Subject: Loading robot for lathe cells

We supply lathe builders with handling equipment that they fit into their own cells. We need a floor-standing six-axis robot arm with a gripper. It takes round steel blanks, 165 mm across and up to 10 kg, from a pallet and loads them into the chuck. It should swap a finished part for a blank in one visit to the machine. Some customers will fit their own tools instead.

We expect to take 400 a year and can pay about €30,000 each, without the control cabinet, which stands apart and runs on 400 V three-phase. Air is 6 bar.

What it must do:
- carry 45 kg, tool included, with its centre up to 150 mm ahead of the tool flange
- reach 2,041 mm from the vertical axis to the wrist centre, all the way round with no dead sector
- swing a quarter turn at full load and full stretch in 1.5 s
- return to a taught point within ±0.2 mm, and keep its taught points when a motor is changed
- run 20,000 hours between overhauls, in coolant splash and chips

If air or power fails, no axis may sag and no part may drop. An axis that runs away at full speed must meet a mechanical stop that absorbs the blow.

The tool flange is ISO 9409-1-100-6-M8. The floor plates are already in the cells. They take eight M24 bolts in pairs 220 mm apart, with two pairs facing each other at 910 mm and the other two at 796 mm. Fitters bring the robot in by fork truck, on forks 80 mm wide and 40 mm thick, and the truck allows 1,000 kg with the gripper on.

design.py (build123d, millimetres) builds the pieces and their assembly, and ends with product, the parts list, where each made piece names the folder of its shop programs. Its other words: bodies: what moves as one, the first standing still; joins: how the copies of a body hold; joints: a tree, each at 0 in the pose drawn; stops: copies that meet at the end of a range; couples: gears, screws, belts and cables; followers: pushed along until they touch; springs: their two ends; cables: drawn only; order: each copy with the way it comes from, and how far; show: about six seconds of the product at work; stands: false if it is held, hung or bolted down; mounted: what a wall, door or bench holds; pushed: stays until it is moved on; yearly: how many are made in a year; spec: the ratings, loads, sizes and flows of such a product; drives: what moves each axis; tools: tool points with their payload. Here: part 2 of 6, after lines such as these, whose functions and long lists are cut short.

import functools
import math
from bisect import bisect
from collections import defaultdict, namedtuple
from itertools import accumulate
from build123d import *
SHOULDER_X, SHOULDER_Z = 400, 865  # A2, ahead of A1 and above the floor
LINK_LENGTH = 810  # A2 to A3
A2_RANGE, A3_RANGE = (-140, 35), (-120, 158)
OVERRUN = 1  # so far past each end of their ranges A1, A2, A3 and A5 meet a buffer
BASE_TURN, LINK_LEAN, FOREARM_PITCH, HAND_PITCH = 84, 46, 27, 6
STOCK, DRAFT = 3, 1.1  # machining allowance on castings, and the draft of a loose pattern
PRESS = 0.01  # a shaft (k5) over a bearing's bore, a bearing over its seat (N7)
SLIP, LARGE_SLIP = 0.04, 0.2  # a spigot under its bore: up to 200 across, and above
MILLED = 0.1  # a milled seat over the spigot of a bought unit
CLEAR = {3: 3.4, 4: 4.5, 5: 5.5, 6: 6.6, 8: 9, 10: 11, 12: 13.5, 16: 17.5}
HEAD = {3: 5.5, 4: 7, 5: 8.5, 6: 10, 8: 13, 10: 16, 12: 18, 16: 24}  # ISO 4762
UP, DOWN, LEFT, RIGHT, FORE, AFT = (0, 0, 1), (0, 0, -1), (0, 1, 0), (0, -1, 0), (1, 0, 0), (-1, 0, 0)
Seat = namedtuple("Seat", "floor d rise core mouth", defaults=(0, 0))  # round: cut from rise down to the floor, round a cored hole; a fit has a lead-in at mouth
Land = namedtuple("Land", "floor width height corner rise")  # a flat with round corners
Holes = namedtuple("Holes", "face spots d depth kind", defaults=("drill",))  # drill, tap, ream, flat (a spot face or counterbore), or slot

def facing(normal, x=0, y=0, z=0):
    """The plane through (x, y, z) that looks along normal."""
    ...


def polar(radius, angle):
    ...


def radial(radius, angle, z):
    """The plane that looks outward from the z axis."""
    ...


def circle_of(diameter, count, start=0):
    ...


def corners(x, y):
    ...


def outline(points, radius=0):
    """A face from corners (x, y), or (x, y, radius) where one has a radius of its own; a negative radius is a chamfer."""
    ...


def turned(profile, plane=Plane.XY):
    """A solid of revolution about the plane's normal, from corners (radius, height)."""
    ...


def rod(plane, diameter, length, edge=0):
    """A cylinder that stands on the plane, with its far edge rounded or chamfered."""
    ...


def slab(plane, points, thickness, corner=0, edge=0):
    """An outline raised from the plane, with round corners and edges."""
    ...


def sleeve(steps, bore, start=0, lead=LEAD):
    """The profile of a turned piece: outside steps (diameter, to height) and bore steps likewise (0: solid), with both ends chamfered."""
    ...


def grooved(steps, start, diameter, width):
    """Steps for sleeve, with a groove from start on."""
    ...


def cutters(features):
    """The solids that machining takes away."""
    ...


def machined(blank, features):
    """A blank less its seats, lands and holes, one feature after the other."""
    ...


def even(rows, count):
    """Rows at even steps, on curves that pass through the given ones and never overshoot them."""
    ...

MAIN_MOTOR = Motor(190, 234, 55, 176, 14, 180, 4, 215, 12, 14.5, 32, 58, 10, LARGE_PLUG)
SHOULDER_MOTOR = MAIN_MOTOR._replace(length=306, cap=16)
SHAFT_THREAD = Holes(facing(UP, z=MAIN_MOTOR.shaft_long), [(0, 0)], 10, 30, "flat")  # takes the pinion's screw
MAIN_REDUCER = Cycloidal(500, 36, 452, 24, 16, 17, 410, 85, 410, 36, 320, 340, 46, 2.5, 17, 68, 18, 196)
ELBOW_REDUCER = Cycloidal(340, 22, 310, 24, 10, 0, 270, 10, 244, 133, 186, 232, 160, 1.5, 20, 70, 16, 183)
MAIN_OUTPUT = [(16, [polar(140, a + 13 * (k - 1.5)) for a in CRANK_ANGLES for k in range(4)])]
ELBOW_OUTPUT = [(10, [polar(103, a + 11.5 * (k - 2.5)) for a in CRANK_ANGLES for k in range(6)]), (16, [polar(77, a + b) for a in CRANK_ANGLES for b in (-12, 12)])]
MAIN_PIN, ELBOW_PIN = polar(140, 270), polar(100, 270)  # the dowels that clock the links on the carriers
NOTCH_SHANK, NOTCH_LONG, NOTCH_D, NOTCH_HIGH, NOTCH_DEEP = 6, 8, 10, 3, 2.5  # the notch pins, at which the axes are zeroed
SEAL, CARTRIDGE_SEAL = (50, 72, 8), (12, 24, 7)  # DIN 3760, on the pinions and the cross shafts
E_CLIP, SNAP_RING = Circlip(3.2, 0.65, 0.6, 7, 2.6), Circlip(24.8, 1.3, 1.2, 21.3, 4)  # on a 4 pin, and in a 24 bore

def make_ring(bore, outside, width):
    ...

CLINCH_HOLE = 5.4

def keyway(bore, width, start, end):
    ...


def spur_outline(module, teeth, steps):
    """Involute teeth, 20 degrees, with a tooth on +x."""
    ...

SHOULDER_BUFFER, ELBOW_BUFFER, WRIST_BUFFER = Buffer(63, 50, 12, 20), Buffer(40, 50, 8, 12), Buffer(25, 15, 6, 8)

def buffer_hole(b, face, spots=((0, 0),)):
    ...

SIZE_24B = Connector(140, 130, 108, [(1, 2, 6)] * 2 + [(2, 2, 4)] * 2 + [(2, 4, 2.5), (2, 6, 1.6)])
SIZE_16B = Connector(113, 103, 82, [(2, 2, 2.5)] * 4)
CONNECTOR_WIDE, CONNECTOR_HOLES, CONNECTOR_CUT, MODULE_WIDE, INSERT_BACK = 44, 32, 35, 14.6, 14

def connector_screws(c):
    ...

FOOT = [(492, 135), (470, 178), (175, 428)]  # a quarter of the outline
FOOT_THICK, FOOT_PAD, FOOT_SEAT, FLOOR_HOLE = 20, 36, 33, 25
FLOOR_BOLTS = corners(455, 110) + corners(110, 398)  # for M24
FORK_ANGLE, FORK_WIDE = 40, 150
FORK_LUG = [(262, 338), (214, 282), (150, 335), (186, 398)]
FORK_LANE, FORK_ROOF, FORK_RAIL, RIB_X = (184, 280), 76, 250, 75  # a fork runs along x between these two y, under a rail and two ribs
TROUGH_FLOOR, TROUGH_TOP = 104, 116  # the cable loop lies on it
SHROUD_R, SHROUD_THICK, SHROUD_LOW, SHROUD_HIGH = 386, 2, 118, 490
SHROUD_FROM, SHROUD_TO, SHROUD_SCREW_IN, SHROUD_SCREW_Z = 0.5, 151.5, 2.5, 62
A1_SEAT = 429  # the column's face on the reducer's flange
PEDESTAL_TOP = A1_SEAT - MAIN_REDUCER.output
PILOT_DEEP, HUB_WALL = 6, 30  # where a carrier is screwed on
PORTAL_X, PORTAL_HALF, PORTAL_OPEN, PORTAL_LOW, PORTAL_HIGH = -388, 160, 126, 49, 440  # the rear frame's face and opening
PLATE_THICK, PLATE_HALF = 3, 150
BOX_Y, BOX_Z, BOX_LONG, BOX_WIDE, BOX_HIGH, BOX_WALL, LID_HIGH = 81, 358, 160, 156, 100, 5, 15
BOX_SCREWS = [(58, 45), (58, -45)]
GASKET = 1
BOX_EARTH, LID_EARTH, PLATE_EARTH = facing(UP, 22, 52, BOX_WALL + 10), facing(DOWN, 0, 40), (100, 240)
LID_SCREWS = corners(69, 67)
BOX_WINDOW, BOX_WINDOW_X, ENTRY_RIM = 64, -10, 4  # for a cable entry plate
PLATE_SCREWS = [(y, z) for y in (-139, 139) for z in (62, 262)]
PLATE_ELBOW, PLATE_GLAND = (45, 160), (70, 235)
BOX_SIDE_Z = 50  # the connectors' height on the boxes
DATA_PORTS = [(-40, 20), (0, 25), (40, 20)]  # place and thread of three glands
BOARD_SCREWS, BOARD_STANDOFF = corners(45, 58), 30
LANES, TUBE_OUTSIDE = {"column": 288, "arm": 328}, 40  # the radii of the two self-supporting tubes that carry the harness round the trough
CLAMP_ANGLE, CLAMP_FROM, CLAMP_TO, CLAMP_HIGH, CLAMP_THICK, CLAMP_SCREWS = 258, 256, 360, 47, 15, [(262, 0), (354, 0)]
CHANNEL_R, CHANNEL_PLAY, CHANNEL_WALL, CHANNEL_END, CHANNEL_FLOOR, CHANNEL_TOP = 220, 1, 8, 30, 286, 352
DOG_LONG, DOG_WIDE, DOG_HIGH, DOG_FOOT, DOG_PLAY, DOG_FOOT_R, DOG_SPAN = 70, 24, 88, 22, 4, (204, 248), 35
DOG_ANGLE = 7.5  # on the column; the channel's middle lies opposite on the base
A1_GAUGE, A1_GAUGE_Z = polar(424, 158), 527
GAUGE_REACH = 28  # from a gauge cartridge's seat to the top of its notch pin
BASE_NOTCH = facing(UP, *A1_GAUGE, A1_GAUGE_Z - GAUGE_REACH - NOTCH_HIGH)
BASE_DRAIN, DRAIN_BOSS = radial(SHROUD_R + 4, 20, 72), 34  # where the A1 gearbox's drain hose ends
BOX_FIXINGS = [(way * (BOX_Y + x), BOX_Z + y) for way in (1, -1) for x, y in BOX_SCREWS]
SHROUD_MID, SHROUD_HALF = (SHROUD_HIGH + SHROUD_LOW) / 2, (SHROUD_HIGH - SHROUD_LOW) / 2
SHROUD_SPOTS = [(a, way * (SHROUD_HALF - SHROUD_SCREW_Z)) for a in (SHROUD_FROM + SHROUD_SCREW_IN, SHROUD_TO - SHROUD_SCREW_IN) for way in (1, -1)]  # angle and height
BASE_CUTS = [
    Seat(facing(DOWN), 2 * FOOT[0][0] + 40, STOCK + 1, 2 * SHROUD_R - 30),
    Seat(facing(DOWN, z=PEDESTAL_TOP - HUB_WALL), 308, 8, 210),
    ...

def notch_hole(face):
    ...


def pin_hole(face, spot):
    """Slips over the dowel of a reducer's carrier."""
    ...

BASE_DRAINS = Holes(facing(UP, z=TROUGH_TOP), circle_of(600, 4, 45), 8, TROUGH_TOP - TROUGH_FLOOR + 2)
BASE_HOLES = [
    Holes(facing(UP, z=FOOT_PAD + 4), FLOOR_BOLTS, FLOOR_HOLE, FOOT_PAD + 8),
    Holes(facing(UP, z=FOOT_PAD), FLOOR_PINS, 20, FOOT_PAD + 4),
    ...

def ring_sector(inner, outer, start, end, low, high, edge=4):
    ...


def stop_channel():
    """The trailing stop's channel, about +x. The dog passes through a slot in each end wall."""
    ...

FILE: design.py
@functools.cache
def base_casting():
    half = FOOT + [(-x, y) for x, y in FOOT[::-1]]
    wall = SHROUD_R - 15
    with BuildPart() as base:
        with BuildSketch(facing(UP, z=-STOCK)):
            add(outline(half + [(-x, -y) for x, y in half], 40))
        extrude(amount=FOOT_THICK + STOCK)
        fillet(base.faces().sort_by(Axis.Z)[-1].edges(), 6)
        for way in (1, -1):  # the four feet
            add(slab(facing(UP, z=4), [(way * x, y) for x, y in ((372, -150), (489, -136), (489, 136), (372, 150))], FOOT_PAD - 4, 24, 5))
            add(slab(facing(UP, z=4), [(x, way * y) for x, y in ((-175, 335), (-150, 425), (150, 425), (175, 335))], FOOT_PAD - 4, 24, 5))
        add([rod(facing(UP, x, y, 10), 56, FOOT_PAD - 6, -2) for x, y in FLOOR_BOLTS])
        add(turned([(0, 2), (SHROUD_R + 14, 2), (SHROUD_R + 14, 30), (SHROUD_R + 1, 48, 20), (SHROUD_R - 1, TROUGH_TOP, 4), (0, TROUGH_TOP)]))
        add([slab(facing(UP, z=6), [(sx * x, sy * y) for x, y in FORK_LUG], TROUGH_FLOOR - 10, 10, 6) for sx, sy in corners(1, 1)])
        add(turned([(0, 110), (228, 110), (228, TROUGH_TOP - 1), (204, TROUGH_TOP + 12), (182, CHANNEL_FLOOR), (182, PEDESTAL_TOP + PILOT_DEEP + STOCK), (0, PEDESTAL_TOP + PILOT_DEEP + STOCK)]))
        add(stop_channel().rotate(Axis.Z, DOG_ANGLE + 180))
        add(turned([(0, -9), (wall, -9), (wall, TROUGH_FLOOR, -8), (190, TROUGH_FLOOR, -8), (168, CHANNEL_FLOOR - 6), (160, PEDESTAL_TOP - HUB_WALL - STOCK, -4), (105, PEDESTAL_TOP - HUB_WALL - STOCK), (105, 400), (0, 400)]), mode=Mode.SUBTRACT)
        for angle in (0, 180):  # ribs from the pedestal to the feet, and the rails that the forks bear on
            add(slab(Plane.XZ.rotated((0, 0, angle)).offset(-7), [(192, 108), (192, 70), (wall + 6, 10), (wall + 6, 108)], 14))
            add([slab(Plane.YZ.rotated((0, 0, angle)).offset(x - 10), [(178, 108), (178, FORK_ROOF), (FORK_LANE[1] + 4, FORK_ROOF, 10), (FORK_LANE[1] + 20, 10), (wall - 2, 10), (wall - 2, 108)], 20) for x in (RIB_X, -RIB_X)])
            add(slab(Plane.XZ.rotated((0, 0, angle)).offset(sum(FORK_LANE) / 2 - 8), [(FORK_RAIL + 20, 108), (FORK_RAIL, FORK_ROOF), (-FORK_RAIL, FORK_ROOF), (-FORK_RAIL - 20, 108)], 16))
        add(rod(BASE_DRAIN.offset(-DRAIN_BOSS), 34, DRAIN_BOSS, 2))
        for angle in (FORK_ANGLE, 180 - FORK_ANGLE, 180 + FORK_ANGLE, -FORK_ANGLE):  # openings for a fork lift
            add(slab(Plane.YZ.rotated((0, 0, angle)).offset(330), [(-FORK_WIDE / 2, FOOT_THICK + 1), (FORK_WIDE / 2, FOOT_THICK + 1), (FORK_WIDE / 2, TROUGH_FLOOR - 3), (-FORK_WIDE / 2, TROUGH_FLOOR - 3)], 130, 8), mode=Mode.SUBTRACT)
        add([slab(facing(FORE, -420), [(way * y, z) for y, z in ((FORK_LANE[0], FOOT_THICK + 1), (FORK_LANE[1], FOOT_THICK + 1), (FORK_LANE[1], FORK_ROOF - 1), (FORK_LANE[0], FORK_ROOF - 1))], 840) for way in (1, -1)], mode=Mode.SUBTRACT)
        # the portal for the connectors, and the posts that the shroud is screwed to
        post = [(PORTAL_X, -PORTAL_HALF), (-346, -181), (-326, -168), (-366, -124), (-366, 124), (-326, 168), (-346, 181), (PORTAL_X, PORTAL_HALF)]
        add(slab(facing(UP, z=12), post, SHROUD_HIGH - 16, 5))
        add(slab(facing(AFT, -330), [(-PORTAL_OPEN, -TROUGH_TOP - 8), (PORTAL_OPEN, -TROUGH_TOP - 8), (PORTAL_OPEN, 12 - PORTAL_HIGH), (-PORTAL_OPEN, 12 - PORTAL_HIGH)], 80, 16), mode=Mode.SUBTRACT)
        add(rod(BASE_NOTCH.offset(-40), 24, 40, 2))
        # the posts are level with the notch's boss, to stand on while the foot is milled
        add([ring_sector(wall - 2, SHROUD_R, a, b, TROUGH_TOP - 6, BASE_NOTCH.origin.Z) for a, b in ((-6, 6), (SHROUD_TO - 6, SHROUD_TO + 2), (-SHROUD_TO - 2, 6 - SHROUD_TO))])
        add([slab(facing(RIGHT, y=y), [(-372, 14), (-452, 14), (-452, 26), (-384, 150), (-372, 150)], 12, 0, 3) for y in (176, -164)])
    return base.part


def make_base_frame():
    return machined(base_casting(), [BASE_DRAINS, *BASE_CUTS, *BASE_HOLES])


def make_shroud():
    """One of two shells, symmetric about its middle height z = 0."""
    with BuildPart() as shroud:
        add(ring_sector(SHROUD_R, SHROUD_R + SHROUD_THICK, SHROUD_FROM, SHROUD_TO, -SHROUD_HALF, SHROUD_HALF, 0))
        add(cutters([Holes(radial(SHROUD_R + 5, *spot), [(0, 0)], CLEAR[8], 9, "flat") for spot in SHROUD_SPOTS]), mode=Mode.SUBTRACT)
    return shroud.part


CLAMP_HOLES = [Holes(facing(LEFT, y=CLAMP_HIGH, z=CLAMP_THICK / 2), CLAMP_SCREWS, CLEAR[6], CLAMP_HIGH + 1)]


def clamp_blank():
    """In the flat: x is the radius, y the height. It presses both tubes onto the casting."""
    first, last, high = LANES["column"] - TUBE_OUTSIDE / 2, LANES["arm"] + TUBE_OUTSIDE / 2, TUBE_OUTSIDE - 1
    return slab(Plane.XY, [(CLAMP_FROM, 0), (first, 0), (first, high, high / 2), (last, high, high / 2), (last, 0), (CLAMP_TO, 0), (CLAMP_TO, CLAMP_HIGH, 3), (CLAMP_FROM, CLAMP_HIGH, 3)], CLAMP_THICK)


def make_harness_clamp():
    return machined(clamp_blank(), CLAMP_HOLES)


def make_clamp_plate():
    """Spreads the screws' force over the plastic."""
    with BuildPart() as plate:
        with BuildSketch():
            add(outline([(x, way * CLAMP_THICK / 2) for x, way in ((CLAMP_FROM, -1), (CLAMP_TO, -1), (CLAMP_TO, 1), (CLAMP_FROM, 1))], 2))
            with Locations(*CLAMP_SCREWS):
                Circle(CLEAR[6] / 2, mode=Mode.SUBTRACT)
        extrude(amount=PLATE_THICK)
    return plate.part


DOG_SCREWS = [polar(MAIN_REDUCER.circle / 2, a) for a in (-30, -15, 15, 30)]
DOG_CUTS = [Land(facing(DOWN, CHANNEL_R - 12), 90, 300, 10, STOCK)]
DOG_HOLES = [Holes(facing(UP, z=DOG_FOOT + 2), DOG_SCREWS, HEAD[16] + 2, 2, "flat"), Holes(facing(UP, z=DOG_FOOT), DOG_SCREWS, CLEAR[16], DOG_FOOT + 1)]


@functools.cache
def dog_casting():
    """Its blade is DOG_WIDE by DOG_LONG at half its height, where it meets the trailing stop."""
    more = 2 * (DOG_HIGH / 2 + 2) * math.tan(math.radians(DRAFT))
    with BuildPart() as dog:
        with BuildSketch(facing(UP, z=-2)) as foot:
            add(outline([(0, 0), polar(400, -DOG_SPAN), polar(400, DOG_SPAN)]))
            Circle(DOG_FOOT_R[1], mode=Mode.INTERSECT)
            Circle(DOG_FOOT_R[0], mode=Mode.SUBTRACT)
            fillet(foot.vertices(), 6)
        extrude(amount=DOG_FOOT + 4, dir=UP, taper=DRAFT)
        with BuildSketch(facing(UP, CHANNEL_R, z=-2)):
            RectangleRounded(DOG_WIDE + more, DOG_LONG + more, 2.5)
        extrude(amount=DOG_HIGH + 2, taper=DRAFT)
    return dog.part


def make_stop_dog():
    """Under four of the A1 reducer's flange screws."""
    return machined(dog_casting(), DOG_CUTS + DOG_HOLES)


def make_connector_plate():
    """In the flat: x across the portal, y up."""
    with BuildPart() as plate:
        with BuildSketch():
            add(outline([(-PLATE_HALF, PORTAL_LOW), (PLATE_HALF, PORTAL_LOW), (PLATE_HALF, PORTAL_HIGH), (-PLATE_HALF, PORTAL_HIGH)], 5))
            with Locations(*PLATE_SCREWS, *BOX_FIXINGS, PLATE_EARTH):
                Circle(CLEAR[6] / 2, mode=Mode.SUBTRACT)
            with Locations((BOX_Y + BOX_WINDOW_X, BOX_Z), (-BOX_Y - BOX_WINDOW_X, BOX_Z)):
                Circle(BOX_WINDOW / 2 + 1, mode=Mode.SUBTRACT)
            with Locations(PLATE_ELBOW, PLATE_GLAND):
                Circle(10, mode=Mode.SUBTRACT)
        extrude(amount=PLATE_THICK)
    return plate.part


BOX_SIDE = facing(FORE, BOX_LONG / 2 - 3, z=BOX_SIDE_Z)  # milled square, for the connectors
BOX_CUTS = [Land(facing(UP, z=BOX_HIGH), BOX_LONG + 24, BOX_WIDE + 24, 10, STOCK + 1), Land(BOX_SIDE, BOX_WIDE + 24, CONNECTOR_WIDE + 4, 10, STOCK + 1)]
SIDE_WALL = BOX_WALL + 3
SOCKET_CUT = Land(BOX_SIDE.offset(-SIDE_WALL - 3), SIZE_24B.cut, CONNECTOR_CUT, 2.5, SIDE_WALL + 4)
BOX_HOLES = [Holes(facing(UP, z=BOX_HIGH), LID_SCREWS, 5, 14, "tap"), Holes(facing(DOWN), BOX_SCREWS, CLEAR[6], BOX_WALL + 1)]
POWER_BOX_HOLES = BOX_HOLES + [Holes(BOX_SIDE, connector_screws(SIZE_24B), 4, 8, "tap"), Holes(BOX_EARTH, [(0, 0)], 6, 8, "tap")]
DATA_BOX_HOLES = BOX_HOLES + [Holes(BOX_SIDE, [(y, 0)], d, SIDE_WALL + 3) for y, d in DATA_PORTS] + [Holes(facing(DOWN), BOARD_SCREWS, 3, BOX_WALL + 1, "tap")]
LID_CUTS = [Land(facing(DOWN), BOX_LONG + 24, BOX_WIDE + 24, 10, STOCK + 1)]
LID_HOLES = [Holes(facing(UP, z=LID_HIGH), LID_SCREWS, 10, 6, "flat"), Holes(facing(UP, z=LID_HIGH - 6), LID_SCREWS, CLEAR[5], LID_HIGH - 5), Holes(LID_EARTH, [(0, 0)], 6, 8, "tap")]


def room_outline(front=BOX_WALL):
    """The inside of a junction box or its lid, between the four screw bosses; front: the wall at +x."""
    y, bx, by = BOX_WIDE / 2 - BOX_WALL - 2, LID_SCREWS[0][0] - 8, LID_SCREWS[0][1] - 8
    quarter = lambda x: [(x, by, 3), (bx, by, 4), (bx, y, 3)]
    half = quarter(BOX_LONG / 2 - front) + [(-a, b, r) for a, b, r in quarter(BOX_LONG / 2 - BOX_WALL - 2)[::-1]]
    return half + [(a, -b, r) for a, b, r in half[::-1]]


def box_room():
    """With the window, and less the boss for the earth screw."""
    with BuildPart() as room:
        add(slab(facing(UP, z=BOX_WALL), room_outline(SIDE_WALL + 3), BOX_HIGH + 4, 0, 2.5))
        add(rod(facing(UP, BOX_WINDOW_X), BOX_WINDOW, BOX_WALL))
        add(rod(BOX_EARTH.offset(-12), 18, 12, 2), mode=Mode.SUBTRACT)
    return room.part


def lid_room():
    with BuildPart() as room:
        add(slab(facing(UP, z=-9), room_outline(BOX_WALL + 2), LID_HIGH + 9 - BOX_WALL, 0, 2.5))
        add(rod(LID_EARTH.offset(-12), 18, 14, 1), mode=Mode.SUBTRACT)
    return room.part


@functools.cache
def box_casting():
    with BuildPart() as box:
        with BuildSketch(facing(UP, z=BOX_HIGH + 2)):
            RectangleRounded(BOX_LONG, BOX_WIDE, 7)
        extrude(amount=-BOX_HIGH - 2, taper=DRAFT)
        add(box_room(), mode=Mode.SUBTRACT)
    return box.part


def make_power_box():
    return machined(box_casting(), [*BOX_CUTS, SOCKET_CUT, *POWER_BOX_HOLES])


def make_data_box():
    return machined(box_casting(), BOX_CUTS + DATA_BOX_HOLES)


@functools.cache
def lid_casting():
    with BuildPart() as lid:
        with BuildSketch(facing(UP, z=-2)):
            RectangleRounded(BOX_LONG, BOX_WIDE, 7)
        extrude(amount=LID_HIGH + 2, taper=DRAFT)
        fillet(lid.faces().sort_by(Axis.Z)[-1].edges(), 3)
        add(lid_room(), mode=Mode.SUBTRACT)
    return lid.part


def make_box_lid():
    return machined(lid_casting(), LID_CUTS + LID_HOLES)


def make_lid_gasket():
    with BuildPart() as gasket:
        with BuildSketch():
            RectangleRounded(BOX_LONG - 1, BOX_WIDE - 1, 7)
            add(outline(room_outline(BOX_WALL + 2)), mode=Mode.SUBTRACT)
            with Locations(*LID_SCREWS):
                Circle(CLEAR[5] / 2, mode=Mode.SUBTRACT)
        extrude(amount=GASKET)
    return gasket.part


ENTRIES = [(x, y) for y in (-16, 0, 16) for x in (-16, 0, 16)]
POWER_ENTRIES = dict(zip(ENTRIES, (11, 11, 11, 9, 9, 9, 5, 5, 5)))
DATA_ENTRIES = dict.fromkeys([(x, y) for x, y in ENTRIES if x], 7)


def make_cable_entry(entries):
    """Snaps into a box's window and lines the plate's."""
    with BuildPart() as entry:
        add(turned(sleeve([(BOX_WINDOW + 0.6, BOX_WALL), (BOX_WINDOW + 2 * ENTRY_RIM, BOX_WALL + ENTRY_RIM)], [], -PLATE_THICK - 5, 1)))
        add(cutters([Holes(facing(UP, z=BOX_WALL + ENTRY_RIM), [spot], d, 20, "flat") for spot, d in entries.items()]), mode=Mode.SUBTRACT)
    return entry.part


BOARD_LONG, BOARD_WIDE, BOARD_THICK = 104, 130, 1.6
BOARD_SOCKETS, BOARD_DATA_X = [(BOX_WINDOW_X + x, y) for x, y in DATA_ENTRIES], 40  # the six resolvers, each over its cable's entry, and the data cable


def make_resolver_board():
    with BuildPart() as board:
        with BuildSketch():
            Rectangle(BOARD_LONG, BOARD_WIDE)
            with Locations(*BOARD_SCREWS):
                Circle(1.6, mode=Mode.SUBTRACT)
        extrude(amount=BOARD_THICK)
    return board.part


def make_standoff():
    """Hexagon standoff, M3 male and female."""
    with BuildPart() as standoff:
        add(slab(Plane.XY, circle_of(6.35, 6), BOARD_STANDOFF))
        add(rod(facing(DOWN), 3, BOX_WALL))
        with Locations((0, 0, BOARD_STANDOFF)):
            Hole(1.5, 9)
    return standoff.part


# ---------------------------------------------------------------- rotating column
DISC_R, DISC_TOP, DECK_R, DECK_TOP, DISC_THICK = 460, 515, 382, 535, 11
A2_SEAT, DRUM_RIGHT, DRUM_LEFT, DRUM_R = -96, -128, 116, 275
DRUM_RIBS, DRUM_RIB_THICK, DRUM_WEB = 8, 12, 46
DRUM_BOSSES, DRUM_BOSS_Y, DRUM_BOSS_LONG = (52, 142, -50), -84, 150  # tapped for limit stops
DRUM_HUB_WALL, DRUM_HUB_RADII, DRUM_HUB_BOSS = 20, (48, 108), 34  # behind the A2 motor's face
WELL_R, WELL_FLOOR, WELL_RIM = 146, 615, 730
LUG_X, LUG_Z, LUG_D, LUG_BORE, LUG_RIGHT, LUG_LEFT = -398, 790, 112, 50, -214, 26
LUG_CHAMBER, LUG_CHAMBER_FROM, LUG_CHAMBER_LONG = 80, -10, 175  # cored out between the two lands of its bore
BAY_FACE, BAY_X, BAY_Z, BAY_LONG, BAY_HIGH = -188, -238, 628, 320, 160  # the connector bay and its plate
BAY_SCREWS = corners(150, 70)
BAY_PAD_X, BAY_PAD_Z, BAY_PAD_LONG, BAY_PAD_HIGH = -88, 567, 64, 60  # in the A1 oil room, behind the plate's corner and its screw
BAY_SOCKET, BAY_ELBOW, BAY_GLAND = (105, -10), (-105, -35), (20, 35)
RISER = (212, -292)  # where the harness leaves the column
RISER_TOP, RISER_TURN, RISER_TILT, HOSE_BORE = 554, 35, 16, 58
COLLAR_LONG, COLLAR_WIDE, COLLAR_HIGH, COLLAR_SCREWS = 92, 76, 30, corners(26, 30)
BRACKET_AT, BRACKET_TURN, BRACKET_SCREWS = (128, -246), 65, [(0, 0), (40, 0)]
GAUGE_THREAD, GAUGE_DEEP, GAUGE_COLLAR, GAUGE_TOP = 10, 12, 8, 22
A2_GAUGE_R, A2_GAUGE_ANGLE, LINK_INNER = 288, 156, -136
STOP_ANGLE, STOP_R, STOP_Y, STOP_THICK = 185.5, 300, -180, 32  # the link arm's lug that carries the A2 buffer
STRIKER_X, STRIKER_Y, STRIKER_Z, STRIKER_TILT, STRIKER_D = 166, -172, 175, 10, 70  # the pad on its front flank that meets the other one
HANGER_ANGLE, HANGER_Z = -44, 440  # the rib under the deck that carries the upper harness clamp
SEAL_DEEP, SLEEVE_WAY = 24, 58  # under a motor's flange: the seal's floor, and the hole for the pinion

A1_MOTOR = facing(DOWN, z=A1_SEAT + MAIN_REDUCER.motor)
A2_MOTOR = facing(RIGHT, SHOULDER_X, A2_SEAT + MAIN_REDUCER.motor, SHOULDER_Z)
A1_GEAR = facing(DOWN, z=A1_SEAT)
A2_GEAR = facing(RIGHT, SHOULDER_X, A2_SEAT, SHOULDER_Z)
DRUM = facing(LEFT, SHOULDER_X, 0, SHOULDER_Z)
STOP_LUG = Plane((polar(STOP_R, STOP_ANGLE)[0], STOP_Y, polar(STOP_R, STOP_ANGLE)[1]), LEFT, (polar(1, STOP_ANGLE + 90)[0], 0, polar(1, STOP_ANGLE + 90)[1])).offset(STOP_THICK / 2)
STRIKER = Plane((STRIKER_X, STRIKER_Y, STRIKER_Z), LEFT, (polar(1, STRIKER_TILT)[0], 0, polar(1, STRIKER_TILT)[1]))
A2_STOP, A2_HORN = (Plane(Pos(SHOULDER_X, 0, SHOULDER_Z) * Rot(0, end + 90, 0) * face.offset(SHOULDER_BUFFER.high).location) for end, face in ((A2_RANGE[0] - OVERRUN, STOP_LUG), (A2_RANGE[1] + OVERRUN, STRIKER)))
HANGER = Plane((0, 0, HANGER_Z), (*polar(1, HANGER_ANGLE), 0), DOWN)
BAY = facing(RIGHT, BAY_X, BAY_FACE, BAY_Z)
COLUMN_COLLAR = Plane(Pos(*RISER, RISER_TOP) * Rot(0, 0, RISER_TURN) * Rot(RISER_TILT, 0, 0))
BRACKET = Plane((*BRACKET_AT, DECK_TOP), (*polar(1, BRACKET_TURN - 180), 0), UP)
COLUMN_PLUGS = [DRUM.offset(DRUM_WEB + 12).shift_origin((SHOULDER_X + x, DRUM_WEB + 12, SHOULDER_Z + z)) for x, z in (polar(195, 112.5), polar(195, -67.5))] + [facing(UP, 0, -122, WELL_FLOOR + 5)]
COLUMN_EARTH = facing(DOWN, -270, -90, WELL_RIM - 22)  # under the roof of the bay
COLUMN_GAUGES = [facing(UP, *A1_GAUGE, A1_GAUGE_Z), facing(LEFT, SHOULDER_X + polar(A2_GAUGE_R, A2_GAUGE_ANGLE)[0], LINK_INNER + NOTCH_HIGH + GAUGE_REACH, SHOULDER_Z + polar(A2_GAUGE_R, A2_GAUGE_ANGLE)[1])]


def back_of(plane):
    return Plane(plane.origin, plane.x_dir, -plane.z_dir)


def motor_seat(flange, m):
    """Spigot recess, seal seat and the pinion's way, behind a main motor's flange."""
    face = back_of(flange)
    return [Seat(face.offset(-5), m.spigot + MILLED, 6, SLEEVE_WAY, 5), Seat(face.offset(-SEAL_DEEP), SEAL[1], SEAL_DEEP - 4, SLEEVE_WAY, SEAL_DEEP - 5)]


def motor_holes(flange, m):
    return Holes(back_of(flange), circle_of(m.circle, 4, 45), m.screw, m.screw + 8, "tap")


def gauge_holes(gauges):
    """The cartridges' threads, then the ways for their pins."""
    return [Holes(gauge, [(0, 0)], *size) for size in ((GAUGE_THREAD, GAUGE_DEEP + 2.5, "tap"), (6, GAUGE_REACH)) for gauge in gauges]


COLUMN_CUTS = [
    Seat(A1_GEAR, MAIN_REDUCER.flange, STOCK + 1, 400),
    Seat(A1_GEAR.offset(-46), MAIN_REDUCER.spigot, 47, MAIN_REDUCER.spigot - 2 * STOCK, 46),
    Seat(A2_GEAR, MAIN_REDUCER.flange + 4, A2_SEAT - DRUM_RIGHT + 1, 400),
    Seat(A2_GEAR.offset(-42), MAIN_REDUCER.spigot, 43, MAIN_REDUCER.spigot - 2 * STOCK, 42),
    Land(back_of(A1_MOTOR), 198, 198, 16, STOCK + 1), *motor_seat(A1_MOTOR, MAIN_MOTOR),
    Land(back_of(A2_MOTOR), 198, 198, 16, DRUM_LEFT - A2_MOTOR.origin.Y), *motor_seat(A2_MOTOR, SHOULDER_MOTOR),
]
COLUMN_CLAMPS = [Holes(facing(UP, z=DISC_TOP), circle_of(850, 4, 45), 6, DISC_THICK + 2)]  # hold it on the machine
COLUMN_HOLES = [
    *[Holes(gear, circle_of(MAIN_REDUCER.circle, MAIN_REDUCER.screws, 7.5), 16, 25, "tap") for gear in (A1_GEAR, A2_GEAR)],
    motor_holes(A1_MOTOR, MAIN_MOTOR), motor_holes(A2_MOTOR, SHOULDER_MOTOR),
    Holes(BAY, BAY_SCREWS, 6, 12, "tap"),
    Holes(COLUMN_COLLAR, COLLAR_SCREWS, 6, 14, "tap"),
    Holes(BRACKET, BRACKET_SCREWS, 6, DISC_THICK + 4, "tap"),
    Holes(facing(RIGHT, SHOULDER_X, DRUM_BOSS_Y, SHOULDER_Z), [polar(DRUM_R + 10, a) for a in DRUM_BOSSES], 12, 22, "tap"),
    *[Holes(plug, [(0, 0)], 18, 32, "tap") for plug in COLUMN_PLUGS],
    *gauge_holes(COLUMN_GAUGES),
    Holes(COLUMN_EARTH, [(0, 0)], 6, 12, "tap"),
    Holes(HANGER, CLAMP_SCREWS, 6, 14, "tap"),
    buffer_hole(SHOULDER_BUFFER, back_of(A2_HORN)),
]

def bay_room():
    """Inside the beam: open to the trough below, and to the bay."""
    with BuildPart() as room:
        add(slab(facing(UP, z=490), [(-380, -159, 10), (-70, -159, 5), (-100, 148, 5), (-296, 22, 40), (-380, 8, 10)], WELL_RIM - 502))
        add(slab(facing(RIGHT, y=LUG_LEFT - 15), [(-340, 560), (-390, 530), (-426, 736), (-358, 740), (-342, 816), (-304, 700)], 166, 5))
        add(slab(BAY.offset(-40), corners(BAY_LONG / 2 - 22, BAY_HIGH / 2 - 14), 60, 14))
        add(turned([(0, 480), (223, 480), (223, DECK_TOP + 14), (WELL_R + 13, WELL_FLOOR + 2), (WELL_R + 13, 740), (0, 740)]), mode=Mode.SUBTRACT)
    return room.part


def dome_oil_room():
    """Over the A1 reducer, less the pad that backs the bay plate's corner above the spur gears."""
    gear_r, top = MAIN_REDUCER.spigot / 2 - STOCK, A1_MOTOR.origin.Z + STOCK
    with BuildPart() as room:
        add(turned([(0, 400), (gear_r, 400), (gear_r, A1_SEAT + 38), (gear_r + 7, A1_SEAT + 44), (gear_r + 7, DECK_TOP + 8), (152, WELL_FLOOR - 19), (110, WELL_FLOOR - 22), (SLEEVE_WAY / 2, WELL_FLOOR - 22), (SLEEVE_WAY / 2, top + 2), (0, top + 2)]))
        add(slab(facing(RIGHT, BAY_PAD_X, BAY_FACE + 24, BAY_PAD_Z), corners(BAY_PAD_LONG / 2, BAY_PAD_HIGH / 2), 50, 14), mode=Mode.SUBTRACT)
    return room.part


@functools.cache
def drum_hub_room(hub):
    """Cores out the drum's hub from the oil room, between the seal's seat and the bosses of the motor's screws."""
    (inner, outer), floor, screws = DRUM_HUB_RADII, hub - DRUM_HUB_WALL, motor_holes(A2_MOTOR, SHOULDER_MOTOR)
    with BuildPart() as room:
        add(turned([(inner, DRUM_WEB), (outer, DRUM_WEB), (outer, floor, 6), (inner, floor, 6)], DRUM))
        add([rod(screws.face.shift_origin(screws.face.from_local_coords(spot)).offset(-hub), DRUM_HUB_BOSS, hub) for spot in screws.spots], mode=Mode.SUBTRACT)
    return room.part


def column_casting():
    under, gear_r = DECK_TOP - DISC_THICK, MAIN_REDUCER.spigot / 2 - STOCK
    top, hub = A1_MOTOR.origin.Z + STOCK, A2_MOTOR.origin.Y + STOCK
    with BuildPart() as column:
        # disc, with the dome over the A1 reducer
        add(turned([(0, A1_SEAT - STOCK), (246, A1_SEAT - STOCK), (246, A1_SEAT + 36), (222, A1_SEAT + 54), (222, under, -8), (DECK_R - 6, under), (DECK_R + 16, DISC_TOP - DISC_THICK), (DISC_R - 22, DISC_TOP - DISC_THICK),
                    (DISC_R - 12, DISC_TOP - 20), (DISC_R, DISC_TOP - 20, -2), (DISC_R, DISC_TOP, -3), (DECK_R + 18, DISC_TOP, -4), (DECK_R, DECK_TOP, -5), (236, DECK_TOP, -11), (168, WELL_FLOOR - 4, -7), (0, WELL_FLOOR - 4)]))
        # well round the A1 motor, running back into the beam under the lug
        add(slab(facing(UP, z=DISC_TOP - 6), [(-408, -172, 16), (-40, -172, 200), (150, -122, 10), (150, 108, 10), (30, 176, 120), (-120, 168, 140), (-300, 36, 60), (-385, 20, 16)], WELL_RIM - DISC_TOP + 6, 0, 5))
        add(slab(facing(RIGHT, y=LUG_LEFT - 2), [(-330, 690), (-370, 506, 8), (-408, 506, 8), (LUG_X - 50, LUG_Z - 10), (LUG_X - 30, LUG_Z + 40), (LUG_X + 70, LUG_Z + 44), (-280, 700, 8)], 194, 14, 6))
        add(turned([(0, 0), (LUG_D / 2, 0, -4), (LUG_D / 2, LUG_LEFT - LUG_RIGHT, -4), (0, LUG_LEFT - LUG_RIGHT)], facing(RIGHT, LUG_X, LUG_LEFT, LUG_Z)))
        add(slab(facing(RIGHT, y=-148), [(-390, 700, 8), (-30, 700, 8), (-30, 804, 8), (-210, 800, 300), (-390, 836, 8)], 21, 0, 5))  # right cheek
        add(slab(Plane((-40, -147, 0), (*polar(1, 13), 0), (*polar(1, -77), 0)), [(-20, 700, 8), (200, 700, 8), (200, 918, 8), (140, 918, 20), (45, 806, 70), (-20, 803, 8)], 20, 0, 5))
        add(slab(Plane((0, 174, 0), (*polar(1, -20), 0), (*polar(1, -110), 0)), [(-30, 700, 8), (190, 700, 8), (190, 885, 8), (150, 885, 20), (35, 738, 60), (-30, 722, 6)], 20, 0, 5))  # left cheek
        add(slab(BAY.offset(-24), corners(BAY_LONG / 2 + 6, BAY_HIGH / 2 + 3), 24, 8))
        # shoulder drum on its pedestal
        add(slab(facing(RIGHT, y=DRUM_LEFT - 26), [(135, 526, 6), (432, 508, 6), (452, 570, 60), (560, 665, 10), (400, 865, 10), (135, 900, 10)], DRUM_LEFT - 32 - DRUM_RIGHT, 0, 5))
        add(turned([(0, DRUM_RIGHT), (DRUM_R - 4, DRUM_RIGHT, -6), (DRUM_R + 3, -10, 600), (DRUM_R - 5, 82, 90), (DRUM_R - 22, DRUM_LEFT, -3), (0, DRUM_LEFT)], DRUM))
        add(turned([(124, DRUM_LEFT + 5), (132, DRUM_WEB + 12, -6), (160, DRUM_WEB), (246, DRUM_WEB, -9), (238, DRUM_LEFT + 5)], DRUM), mode=Mode.SUBTRACT)
        add(rod(DRUM.offset(hub), 270, 30), mode=Mode.SUBTRACT)
        add(rod(facing(UP, SHOULDER_X, 0, SHOULDER_Z + DRUM_R - 2), 300, 10), mode=Mode.SUBTRACT)  # a flat to stand on while A1 is bored
        for k in range(DRUM_RIBS):
            spoke = Plane(DRUM.origin, (math.cos(a := 2 * math.pi * k / DRUM_RIBS), 0, math.sin(a)), (-math.sin(a), 0, math.cos(a)))
            add(slab(spoke.offset(-DRUM_RIB_THICK / 2), [(112, DRUM_WEB - 6), (252, DRUM_WEB - 6), (247, DRUM_LEFT - 4), (112, hub - 2)], DRUM_RIB_THICK, 0, 3))
        for x in (215, 300, 385):  # ribs from the drum down to the deck
            add(slab(facing(FORE, x - 6), [(80, 512), (205 - 0.12 * x, 512), (205 - 0.12 * x, 536), (DRUM_LEFT - 6, SHOULDER_Z - math.sqrt(250**2 - (SHOULDER_X - x) ** 2)), (80, SHOULDER_Z - math.sqrt(250**2 - (SHOULDER_X - x) ** 2))], 12, 0, 0))
        for angle in DRUM_BOSSES:
            x, z = polar(DRUM_R + 10, angle)
            add(turned([(0, 0), (19, 0, -2), (19, 90, 100), (6, DRUM_BOSS_LONG), (0, DRUM_BOSS_LONG)], Plane((SHOULDER_X + x, DRUM_BOSS_Y, SHOULDER_Z + z), z_dir=LEFT)))
        add(slab(facing(UP, z=508), [(286, -112), (286, -214), (352, -214), (420, -112)], 96, 10, 5))  # A2 stop, with its face for the buffer and its pocket
        add(slab(A2_STOP.offset(-50), [(58, 42), (-58, 42), (-58, -40), (58, -40)], 50), mode=Mode.SUBTRACT)
        add(slab(A2_STOP, corners(33, 33), 22, 6))
        add(slab(facing(UP, z=DECK_TOP + 2), [(314, -136), (314, -240), (372, -240), (372, -136)], 46, 10, 6), mode=Mode.SUBTRACT)
        add(slab(A2_HORN, [(-33, -33), (-33, 33), (56, 33), (56, -33)], 72, 14))  # horn for the buffer ahead
        add(slab(back_of(A2_HORN), corners(36, 40), 60, 8), mode=Mode.SUBTRACT)
        add(slab(HANGER, [(CLAMP_FROM - 4, -10), (CLAMP_TO, -10), (CLAMP_TO, 10), (CLAMP_FROM - 4, 10)], HANGER_Z - DECK_TOP + 4, 4))
        add(slab(facing(UP, z=LUG_Z + LUG_D / 2 - 12), [(LUG_X - 22, LUG_RIGHT + 30), (LUG_X + 22, LUG_RIGHT + 30), (LUG_X + 22, LUG_LEFT - 50), (LUG_X - 22, LUG_LEFT - 50)], 16, 8, 2))  # pad on the lug
        add(slab(facing(UP, z=490), [(302, -132), (302, -200), (342, -200), (386, -132)], DECK_TOP - DISC_THICK - 490, 6), mode=Mode.SUBTRACT)
        add(slab(facing(RIGHT, y=-116), [(120, 600), (165, 600), (110, 740), (80, 740)], 26, 6, 4))
        add(slab(COLUMN_COLLAR.offset(-44), corners(COLLAR_LONG / 2 + 4, COLLAR_WIDE / 2 + 4), 44, 12))
        add([rod(gauge.offset(-depth), size, depth, -2) for gauge, size, depth in zip(COLUMN_GAUGES, (36, 34), (18, 22))])
        # rooms
        add(rod(facing(UP, z=WELL_FLOOR), 2 * WELL_R, 112), mode=Mode.SUBTRACT)
        add(slab(facing(UP, z=WELL_FLOOR + 1), [(-100, -104), (104, -104), (104, 104), (-100, 104)], 320, 14), mode=Mode.SUBTRACT)
        add(rod(facing(UP, z=WELL_RIM - 10), 2 * WELL_R - 2, 11), mode=Mode.SUBTRACT)
        add(slab(facing(UP, z=WELL_FLOOR - 6), corners(95, 95), top - WELL_FLOOR + 6, 14))
        add([rod(plug.offset(-16), 34, 16, -1) for plug in COLUMN_PLUGS])
        add(dome_oil_room(), mode=Mode.SUBTRACT)
        add(turned([(0, DRUM_RIGHT - 5), (249, DRUM_RIGHT - 5), (249, A2_SEAT - STOCK), (gear_r, A2_SEAT - STOCK), (gear_r, A2_SEAT + 40), (242, A2_SEAT + 40, -5), (248, A2_SEAT + 16, -4), (DRUM_R - 12, A2_SEAT + 16, -4), (DRUM_R - 12, DRUM_WEB - 13, -9), (150, DRUM_WEB - 13), (100, hub - 38),
                    (SLEEVE_WAY / 2, hub - 36), (SLEEVE_WAY / 2, hub + 2), (0, hub + 2)], DRUM), mode=Mode.SUBTRACT)
        add(drum_hub_room(hub), mode=Mode.SUBTRACT)
        add(slab(facing(RIGHT, y=DRUM_LEFT - 39), [(250, 490), (405, 490), (420, 574), (340, 580), (250, 622)], DRUM_LEFT - 58 - DRUM_RIGHT, 10), mode=Mode.SUBTRACT)
        add(slab(facing(RIGHT, y=DRUM_LEFT - 39), [(166, 700), (174, 628), (236, 552), (262, 552), (262, 604), (215, 640)], DRUM_LEFT - 64 - DRUM_RIGHT, 5), mode=Mode.SUBTRACT)
        add(bay_room(), mode=Mode.SUBTRACT)
        add(rod(COLUMN_EARTH.offset(-14), 24, 14, 2))
        add(slab(BAY, corners(BAY_LONG / 2 + 12, BAY_HIGH / 2 + 2), 60, 12), mode=Mode.SUBTRACT)
        add(rod(facing(RIGHT, LUG_X, LUG_LEFT - 16, LUG_Z), LUG_BORE, LUG_LEFT - LUG_RIGHT), mode=Mode.SUBTRACT)
        add(turned([(0, 0), (LUG_CHAMBER / 2, 0, -12), (LUG_CHAMBER / 2, LUG_CHAMBER_LONG, -12), (0, LUG_CHAMBER_LONG)], facing(RIGHT, LUG_X, LUG_CHAMBER_FROM, LUG_Z)), mode=Mode.SUBTRACT)
        add(rod(facing(AFT, -120, 0, 668), 64, 80), mode=Mode.SUBTRACT)  # cable way into the well
        add(rod(facing(LEFT, 40, 120, 668), 44, 80), mode=Mode.SUBTRACT)  # and on to the A2 motor
        add(rod(COLUMN_COLLAR.offset(-60), HOSE_BORE, 70), mode=Mode.SUBTRACT)
    return column.part


def make_column():
    return machined(column_casting(), COLUMN_CLAMPS + COLUMN_CUTS + COLUMN_HOLES)


BAY_SOCKET_SCREWS = [(BAY_SOCKET[0] + y, BAY_SOCKET[1] + x) for x, y in connector_screws(SIZE_16B)]


def make_bay_plate():
    with BuildPart() as plate:
        with BuildSketch():
            RectangleRounded(BAY_LONG, BAY_HIGH, 5)
            with Locations(*BAY_SCREWS):
                Circle(CLEAR[6] / 2, mode=Mode.SUBTRACT)
            with Locations(*BAY_SOCKET_SCREWS):
                Circle(CLINCH_HOLE / 2, mode=Mode.SUBTRACT)
            with Locations(BAY_SOCKET):
                RectangleRounded(CONNECTOR_CUT, SIZE_16B.cut, 2, mode=Mode.SUBTRACT)
            with Locations(BAY_ELBOW, BAY_GLAND):
                Circle(10, mode=Mode.SUBTRACT)
        extrude(amount=PLATE_THICK)
    return plate.part


HOSE_D, COLLAR_RIB, COLLAR_GAP, INSERT_LONG, BUNDLE_D = 56, 3, 0.5, 12, 26
COLLAR_CUTS = [Seat(facing(DOWN, z=z), d, z + 1) for d, z in ((HOSE_D - 4, COLLAR_HIGH + 1), (HOSE_D - 0.5, COLLAR_HIGH - COLLAR_RIB), (HOSE_BORE, INSERT_LONG))]
COLLAR_TIE, COLLAR_TIE_GRIP = 39, 16  # the screws across the joint
COLLAR_HOLES = [
    Holes(facing(UP, z=COLLAR_HIGH), COLLAR_SCREWS[:2], 11, 7, "flat"), Holes(facing(UP, z=COLLAR_HIGH - 7), COLLAR_SCREWS[:2], 7, COLLAR_HIGH - 6),
    Holes(facing(LEFT, COLLAR_TIE, COLLAR_WIDE / 2, COLLAR_HIGH / 2), [(0, 0)], 9.5, COLLAR_WIDE / 2 - COLLAR_TIE_GRIP, "flat"),
    Holes(facing(LEFT, COLLAR_TIE, COLLAR_TIE_GRIP, COLLAR_HIGH / 2), [(0, 0)], CLEAR[5], COLLAR_TIE_GRIP + 1),
    Holes(facing(RIGHT, -COLLAR_TIE, COLLAR_GAP, COLLAR_HIGH / 2), [(0, 0)], 5, 16, "tap"),
]


def collar_outline():
    return [(COLLAR_LONG / 2, COLLAR_GAP, 0), (COLLAR_LONG / 2, COLLAR_WIDE / 2, 2), (-COLLAR_LONG / 2, COLLAR_WIDE / 2, 2), (-COLLAR_LONG / 2, COLLAR_GAP, 0)]


def make_hose_collar():
    """One of two half shells: their rib locks into a corrugation of the hose, and under its end they squeeze the cable insert."""
    return machined(slab(Plane.XY, collar_outline(), COLLAR_HIGH), COLLAR_CUTS + COLLAR_HOLES)


def make_cable_insert():
    """Slit rubber ring that grips the bundle inside a hose collar."""
    return turned(sleeve([(HOSE_BORE + 1, INSERT_LONG)], [(BUNDLE_D, INSERT_LONG)], lead=1))


BRACKET_LONG, BRACKET_WIDE, BRACKET_THICK = 150, 28, 5
HOLDER_X, HOLDER_SIDE = 112, 46
HOLDER_SCREWS = [(-22, 0), (22, 0)]
BRACKET_HOLES = [Holes(facing(UP, HOLDER_X, z=BRACKET_THICK), HOLDER_SCREWS, 4, BRACKET_THICK + 2, "tap")]


def bracket_blank():
    with BuildPart() as bracket:
        with BuildSketch():
            add(outline([(-12, -BRACKET_WIDE / 2), (BRACKET_LONG - 10, -BRACKET_WIDE / 2), (BRACKET_LONG - 10, BRACKET_WIDE / 2), (-12, BRACKET_WIDE / 2)], 4))
            with Locations(*BRACKET_SCREWS):
                Circle(CLEAR[6] / 2, mode=Mode.SUBTRACT)
        extrude(amount=BRACKET_THICK)
    return bracket.part


def make_hose_bracket():
    return machined(bracket_blank(), BRACKET_HOLES)


def make_hose_holder(conduit):
    """Conduit holder, the hose running along y; its rib locks into a corrugation."""
    way = facing(RIGHT, y=15, z=HOLDER_SIDE / 2)
    with BuildPart() as holder:
        add(slab(facing(RIGHT, y=14), [(-28, 0), (28, 0), (28, HOLDER_SIDE, 2), (-28, HOLDER_SIDE, 2)], 28))
        add(turned(sleeve(grooved([(conduit, 30)], 14, conduit - 3, 2), []), way), mode=Mode.SUBTRACT)
        add(cutters([Holes(facing(UP, z=HOLDER_SIDE), HOLDER_SCREWS, CLEAR[4], HOLDER_SIDE, "flat")]), mode=Mode.SUBTRACT)
    return holder.part


PIN_D, PIN_HEAD, PIN_HEAD_Z, PIN_HEAD_LONG, PIN_GAP, PIN_POINT = 4, 6.5, 14, 6, 1.5, 2.6
PIN_TRAVEL, PIN_TIP = PIN_GAP + NOTCH_DEEP, PIN_GAP - GAUGE_REACH
SPRING_D, SPRING_WIRE, SPRING_COILS, SPRING_SEAT, SPRING_FREE = 5.3, 0.5, 10, -4, 24
GAUGE_PROFILE = sleeve([(GAUGE_THREAD, 0), (16, GAUGE_COLLAR), (12, GAUGE_TOP)], [(PIN_D, SPRING_SEAT), (SPRING_D + 0.3, PIN_HEAD_Z - PIN_TRAVEL), (PIN_HEAD + 0.5, GAUGE_TOP)], -GAUGE_DEEP, 0.3)
GAUGE_NECK, GAUGE_NECK_LONG = 7.8, 3
GAUGE_FLATS = [Land(facing(DOWN, way * 12, z=GAUGE_COLLAR + 0.5), 10, 28, 4, GAUGE_COLLAR + 1) for way in (1, -1)]  # for a 14 spanner
PIN_CLIP_Z = -GAUGE_DEEP - E_CLIP.thick
PIN_PROFILE = [(0, PIN_TIP), (0.2, PIN_TIP), ((PIN_D - SLIP) / 2, PIN_TIP + PIN_POINT), *sleeve([(PIN_D - SLIP, PIN_HEAD_Z), (PIN_HEAD, PIN_HEAD_Z + PIN_HEAD_LONG)], [], PIN_TIP, 0.3)[2:-1]]
NOTCH_PROFILE = sleeve([(NOTCH_SHANK + 3 * PRESS, 0), (NOTCH_D, NOTCH_HIGH)], [], -NOTCH_LONG, 0.3)


def make_gauge_cartridge():
    """When an axis is zeroed, the dial gauge sits on its nose and presses the pin down onto the notch of the next link."""
    with BuildPart() as cartridge:
        add(turned(GAUGE_PROFILE))
        add(Pos(0, 0, -GAUGE_NECK_LONG) * make_ring(GAUGE_NECK, GAUGE_THREAD + 2, GAUGE_NECK_LONG), mode=Mode.SUBTRACT)
    return machined(cartridge.part, GAUGE_FLATS)


def make_gauge_pin():
    with BuildPart() as pin:
        add(turned(PIN_PROFILE))
        add(Pos(0, 0, PIN_CLIP_Z) * make_ring(E_CLIP.groove, PIN_HEAD, E_CLIP.wide), mode=Mode.SUBTRACT)
    return pin.part


def make_gauge_spring():
    """Keeps the pin clear of the next link."""
    return make_ring(SPRING_D - 2 * SPRING_WIRE, SPRING_D, PIN_HEAD_Z - SPRING_SEAT)


def notch_v(flat=0.3):
    """The notch, across x; the gauge's pin sinks deepest in its middle."""
    floor, half = NOTCH_HIGH - NOTCH_DEEP, NOTCH_DEEP + 1 + flat
    return [(-flat, floor), (flat, floor), (half, NOTCH_HIGH + 1), (-half, NOTCH_HIGH + 1)]


def make_notch_pin():
    with BuildPart() as pin:
        add(turned(NOTCH_PROFILE))
        add(slab(facing(FORE, -NOTCH_D), notch_v(), 2 * NOTCH_D), mode=Mode.SUBTRACT)
    return pin.part


# ---------------------------------------------------------------- pinions: z = 0 is the motor's flange
SLEEVE_FROM, SLEEVE_TO = 10, 66
SEAL_LEAD, SEAL_LEAD_LONG = 1.8, 5  # 20 degrees, where the sleeve enters the lip


def pinion_teeth(g):
    """From and to along the pinion."""
    return g.motor - g.depth - g.face - 4, g.motor - g.depth - 1


RELIEF_D, RELIEF_FROM = 40, MAIN_MOTOR.shaft_long - 4  # run-out for the keyway and the grinding wheel


def pinion_profile(g, stock=0):
    start, end = pinion_teeth(g)
    outside = [(SEAL[0] + 2 * stock, SLEEVE_TO), (g.module * (g.sun - 2.5) - 2, start), (g.module * (g.sun + 2), end)]
    points = sleeve(outside, [(MAIN_MOTOR.shaft + SLIP - 2 * stock, RELIEF_FROM), (RELIEF_D, MAIN_MOTOR.shaft_long), (CLEAR[SHAFT_THREAD.d], end)], SLEEVE_FROM)
    return points[:2] + [(points[2][0], SLEEVE_TO - SEAL_LEAD_LONG * (1 + stock / SEAL_LEAD)), (SEAL[0] / 2 - SEAL_LEAD, SLEEVE_TO)] + points[3:]


def make_pinion(g):
    start, end = pinion_teeth(g)
    with BuildPart() as pinion:
        add(turned(pinion_profile(g)))
        with BuildSketch(facing(UP, z=start)):
            Circle(g.module * (g.sun + 4) / 2)
            add(outline(spur_outline(g.module, g.sun, 4)), mode=Mode.SUBTRACT)
        extrude(amount=end - start, mode=Mode.SUBTRACT)
        add(keyway(MAIN_MOTOR.shaft, MAIN_MOTOR.key, SLEEVE_FROM, RELIEF_FROM + 1), mode=Mode.SUBTRACT)
    return pinion.part


def make_main_pinion():
    return make_pinion(MAIN_REDUCER)


def make_elbow_pinion():
    return make_pinion(ELBOW_REDUCER)


# ---------------------------------------------------------------- link arm: origin on A2, z toward A3
LINK_OUTER, LINK_WALL = -434, 11
LINK_STATIONS = (290, 560)
# y, radius round A2, half width at the two stations, radius round A3
LINK_LEVELS = [(LINK_INNER, 191, 124, 92, 138), (-170, 190, 142, 106, 138), (-235, 188, 149, 118, 138), (-300, 181, 145, 118, 136), (-370, 160, 122, 97, 110), (-420, 136, 98, 68, 74), (LINK_OUTER, 118, 82, 52, 56)]
# z, y of the two open ends; the lower one is cut deeper at the back, where the harness enters
LOWER_SCOOP = [(8, -440), (-4, -390), (-36, -330), (-108, -258), (-205, -198)]
LOWER_SCOOP_BACK = [(24, -440), (28, -370), (22, -290), (-36, -216), (-205, -194)]
UPPER_SCOOP = [(598, -440), (625, -412), (690, -362), (790, -328), (960, -308)]
A3_SEAT = -95
SHOULDER_FACE, ELBOW_FACE = A2_SEAT - MAIN_REDUCER.output, A3_SEAT - ELBOW_REDUCER.output
HUB_COVER_Y, HUB_COVER_D, HUB_COVER_SCREWS = -188, 344, [(0, 106), polar(40, 210), polar(40, 330)]
HATCH_Z, HATCH_WIDE, HATCH_HIGH, HATCH_RIM = 126, 126, 58, 6  # under the name plate, for the screws that the lower opening does not reach
WINDOW_Z, WINDOW_WIDE, WINDOW_HIGH, WINDOW_SUNK, COVER_THICK = 397, 124, 122, 4, 1.5
LINK_BOSSES = [(x, 268 + z) for x, z in corners(40, 28)]
FOLD_RADII, FOLD_Y, FOLD_THICK, FOLD_LUG_FACE = (204, 246), -115, 30, -99  # the lug with two A3 buffers on each side
A3_GAUGE_R, A3_GAUGE_ANGLE = 200, -90
# Two shelves inside hold the ends of the hoses: the collar's place, how deep the shelf reaches, and where the supply conduit passes
SHELVES = [(Plane((-30, -310, 205), FORE, DOWN), -264, (52, -376)), (Plane((0, -365, 560), FORE, UP), -312, (66, -345))]
SHELF_THICK, GROMMET_HOLE = 16, 32

SHOULDER_HUB, ELBOW_HUB = facing(LEFT, y=SHOULDER_FACE), facing(LEFT, y=ELBOW_FACE, z=LINK_LENGTH)
LINK_FACE = facing(RIGHT, y=LINK_OUTER)
WINDOW = facing(RIGHT, y=LINK_OUTER + WINDOW_SUNK, z=WINDOW_Z)
FOLD_FACES = [Plane((way * FOLD_THICK / 2, FOLD_Y, LINK_LENGTH), DOWN, (way, 0, 0)) for way in (1, -1)]
FOLD_SPOTS = [(r, 0) for r in FOLD_RADII]
HATCH = facing(RIGHT, y=LINK_OUTER + COVER_THICK, z=HATCH_Z)
LINK_NOTCHES = [
    Plane(Rot(0, LINK_LEAN - A2_GAUGE_ANGLE, 0) * facing(LEFT, A2_GAUGE_R, LINK_INNER).location),
    Plane((0, FOLD_LUG_FACE, LINK_LENGTH - A3_GAUGE_R), UP, LEFT),
]
LINK_EARTH = facing(RIGHT, y=LINK_INNER - LINK_WALL - 10, z=WINDOW_Z)  # behind the window
LINK_CUTS = [
    Seat(SHOULDER_HUB, MAIN_REDUCER.carrier, PILOT_DEEP + 1, 200, PILOT_DEEP),
    Seat(ELBOW_HUB, ELBOW_REDUCER.carrier, PILOT_DEEP + 1, 140, PILOT_DEEP),
    Seat(back_of(ELBOW_HUB).offset(HUB_WALL), 238, STOCK + 1, 118),
    Land(WINDOW, WINDOW_WIDE + 6, WINDOW_HIGH + 6, 12, WINDOW_SUNK + 1),
    Land(HATCH, HATCH_WIDE + 2 * HATCH_RIM + 1, HATCH_HIGH + 2 * HATCH_RIM + 1, 18.5, COVER_THICK + 1),
]
LINK_CLAMPS = [Holes(SHOULDER_HUB, [polar(82, 50), polar(82, 130)], 8, HUB_WALL), Holes(ELBOW_HUB, [(0, 0)], 6, HUB_WALL)]  # hold it on the machine
LINK_HOLES = [
    Holes(back_of(SHOULDER_HUB).offset(HUB_WALL - 6), MAIN_OUTPUT[0][1], CLEAR[16], HUB_WALL - 5),
    *[Holes(back_of(ELBOW_HUB).offset(HUB_WALL), spots, CLEAR[size], HUB_WALL + 1) for size, spots in ELBOW_OUTPUT],
    Holes(facing(RIGHT, y=HUB_COVER_Y), HUB_COVER_SCREWS, 5, 12, "tap"),
    Holes(LINK_FACE.offset(4), LINK_BOSSES, 8, LINK_WALL + 7, "tap"),
    buffer_hole(SHOULDER_BUFFER, STOP_LUG),
    Holes(FOLD_FACES[0], FOLD_SPOTS, ELBOW_BUFFER.stud, FOLD_THICK + 3, "tap"),
    Holes(LINK_EARTH, [(0, 0)], 6, 12, "tap"),
    *[Holes(shelf, COLLAR_SCREWS, 6, SHELF_THICK + 2, "tap") for shelf, *_ in SHELVES],
    *[notch_hole(notch) for notch in LINK_NOTCHES],
    pin_hole(SHOULDER_HUB, (MAIN_PIN[0], -MAIN_PIN[1])), pin_hole(ELBOW_HUB, (ELBOW_PIN[0], -ELBOW_PIN[1])),
]


def link_outline(y, shoulder, low, high, elbow):
    flank = lambda way: Edge.make_spline([Vector(way * x, y, z) for x, z in (polar(shoulder, 8), (low, LINK_STATIONS[0]), (high, LINK_STATIONS[1]), (elbow, LINK_LENGTH))], [Vector(-way * polar(1, 82)[0], 0, polar(1, 82)[1]), Vector(UP)])
    x, z = polar(shoulder, 8)
    return Wire([flank(1), Edge.make_three_point_arc((elbow, y, LINK_LENGTH), (0, y, LINK_LENGTH + elbow), (-elbow, y, LINK_LENGTH)), flank(-1), Edge.make_three_point_arc((-x, y, z), (0, y, -shoulder), (x, y, z))])


def link_body(wall=0):
    """The outside, or with a wall the room inside."""
    first, last = LINK_LEVELS[0], LINK_LEVELS[-1]
    levels = [(first[0] - wall, *first[1:]), *LINK_LEVELS[1:-2], (LINK_LEVELS[-2][0] + wall / 2, *LINK_LEVELS[-2][1:]), (last[0] + wall, *last[1:])]
    return Solid.make_loft([link_outline(y, *[v - wall * (1.15 if y < -330 else 1) for v in sizes]) for y, *sizes in even(levels, 12)])


def scoop(back, front):
    with BuildPart() as cutter:
        for x, points in ((-200, back), (200, front)):
            with BuildSketch(facing(FORE, x)):
                with BuildLine():
                    Spline(*[(y, z) for z, y in points])
                    Polyline(points[-1][::-1], (points[0][1], points[-1][0]), points[0][::-1])
                make_face()
        loft(ruled=True)
    return cutter.part


def link_room():
    """The hollow, less the two shelves."""
    with BuildPart() as room:
        add(link_body(LINK_WALL))
        for shelf, deep, supply in SHELVES:
            low = min(shelf.origin.Z, shelf.offset(-SHELF_THICK).origin.Z)
            add(slab(facing(UP, z=low), [(-200, deep), (-200, -450), (200, -450), (200, deep)], SHELF_THICK), mode=Mode.SUBTRACT)
            add([rod(shelf.offset(-SHELF_THICK), HOSE_BORE - 12, SHELF_THICK), rod(facing(UP, *supply, low), GROMMET_HOLE, SHELF_THICK)])
    return room.part

@functools.cache
def link_casting():
    floor, cup = SHOULDER_FACE - HUB_WALL + 6, ELBOW_FACE - HUB_WALL - STOCK
    with BuildPart() as link:
        add(link_body())
        add(link_room(), mode=Mode.SUBTRACT)
        add([scoop(LOWER_SCOOP_BACK, LOWER_SCOOP), scoop(UPPER_SCOOP, UPPER_SCOOP)], mode=Mode.SUBTRACT)
        # shoulder hub, with the boss for its cover
        add(turned([(0, LINK_INNER - 2), (184, LINK_INNER - 2), (184, HUB_COVER_Y + 2), (174, HUB_COVER_Y + 2), (168, floor, 5), (60, floor, 5), (52, HUB_COVER_Y, 3), (28, HUB_COVER_Y, 3), (24, floor, 5), (0, floor)], facing(LEFT)))
        add(rod(facing(RIGHT, HUB_COVER_SCREWS[0][0], floor + 2, HUB_COVER_SCREWS[0][1]), 16, floor + 2 - HUB_COVER_Y, 2))
        add(rod(SHOULDER_HUB.offset(-3), 210, 20), mode=Mode.SUBTRACT)
        add(slab(HATCH.offset(-40), corners(HATCH_WIDE / 2, HATCH_HIGH / 2), 50, 12), mode=Mode.SUBTRACT)
        add(rod(STRIKER.offset(-24), STRIKER_D, 24, 3))
        # elbow cup round the A3 reducer
        add(turned([(0, LINK_INNER - 2), (133, LINK_INNER - 2), (133, cup + 10, 6), (118, cup + 8), (116, cup), (61, cup), (59, cup + 11), (0, cup + 11)], facing(LEFT, z=LINK_LENGTH)))
        add(turned([(0, -100), (126, -100), (125, ELBOW_FACE + PILOT_DEEP, 3), (113, ELBOW_FACE + PILOT_DEEP), (113, ELBOW_FACE + STOCK), (72, ELBOW_FACE + STOCK), (66, ELBOW_FACE - 6), (0, ELBOW_FACE - 6)], facing(LEFT, z=LINK_LENGTH)), mode=Mode.SUBTRACT)
        add([rod(facing(RIGHT, x, LINK_OUTER + 4, z), 28, 8, 2) for x, z in LINK_BOSSES])
        add(slab(WINDOW.offset(-14), corners(WINDOW_WIDE / 2 + 10, WINDOW_HIGH / 2 + 10), 10, 14))
        add(slab(WINDOW.offset(-20), corners(WINDOW_WIDE / 2 - 12, WINDOW_HIGH / 2 - 12), 30, 12), mode=Mode.SUBTRACT)  # for the core's print
        add(slab(STOP_LUG.offset(-STOP_THICK), [(-34, -34), (34, -34), (36, 120), (-50, 120)], STOP_THICK, 16, 2))
        add(slab(facing(RIGHT, y=STOP_Y + 12), [(-316, -34), (-270, 50, 90), (-165, 120), (-178, -16)], 24))  # its web
        add(rod(facing(RIGHT, -236, STOP_Y + 13, 20), 40, 26), mode=Mode.SUBTRACT)
        add(slab(facing(FORE, -FOLD_THICK / 2), [(y, LINK_LENGTH - r, corner) for y, r, corner in ((LINK_INNER - 5, FOLD_RADII[0] - 26, 0), (FOLD_LUG_FACE, FOLD_RADII[0] - 18, 4), (FOLD_LUG_FACE, FOLD_RADII[1] + 18, 10), (LINK_INNER - 5, FOLD_RADII[1] + 26, 0))], FOLD_THICK))
        add(rod(LINK_EARTH.offset(-14), 24, 14, 2))
        add([rod(facing(LEFT, way * 86, LINK_INNER - 6, 427), 22, 10, 3) for way in (1, -1)])
    return link.part


def make_link_arm():
    return machined(link_casting(), LINK_CLAMPS + LINK_CUTS + LINK_HOLES)


def make_hub_cover():
    with BuildPart() as cover:
        with BuildSketch():
            Circle(HUB_COVER_D / 2)
            with Locations(*HUB_COVER_SCREWS):
                Circle(CLEAR[5] / 2, mode=Mode.SUBTRACT)
        extrude(amount=COVER_THICK)
    return cover.part
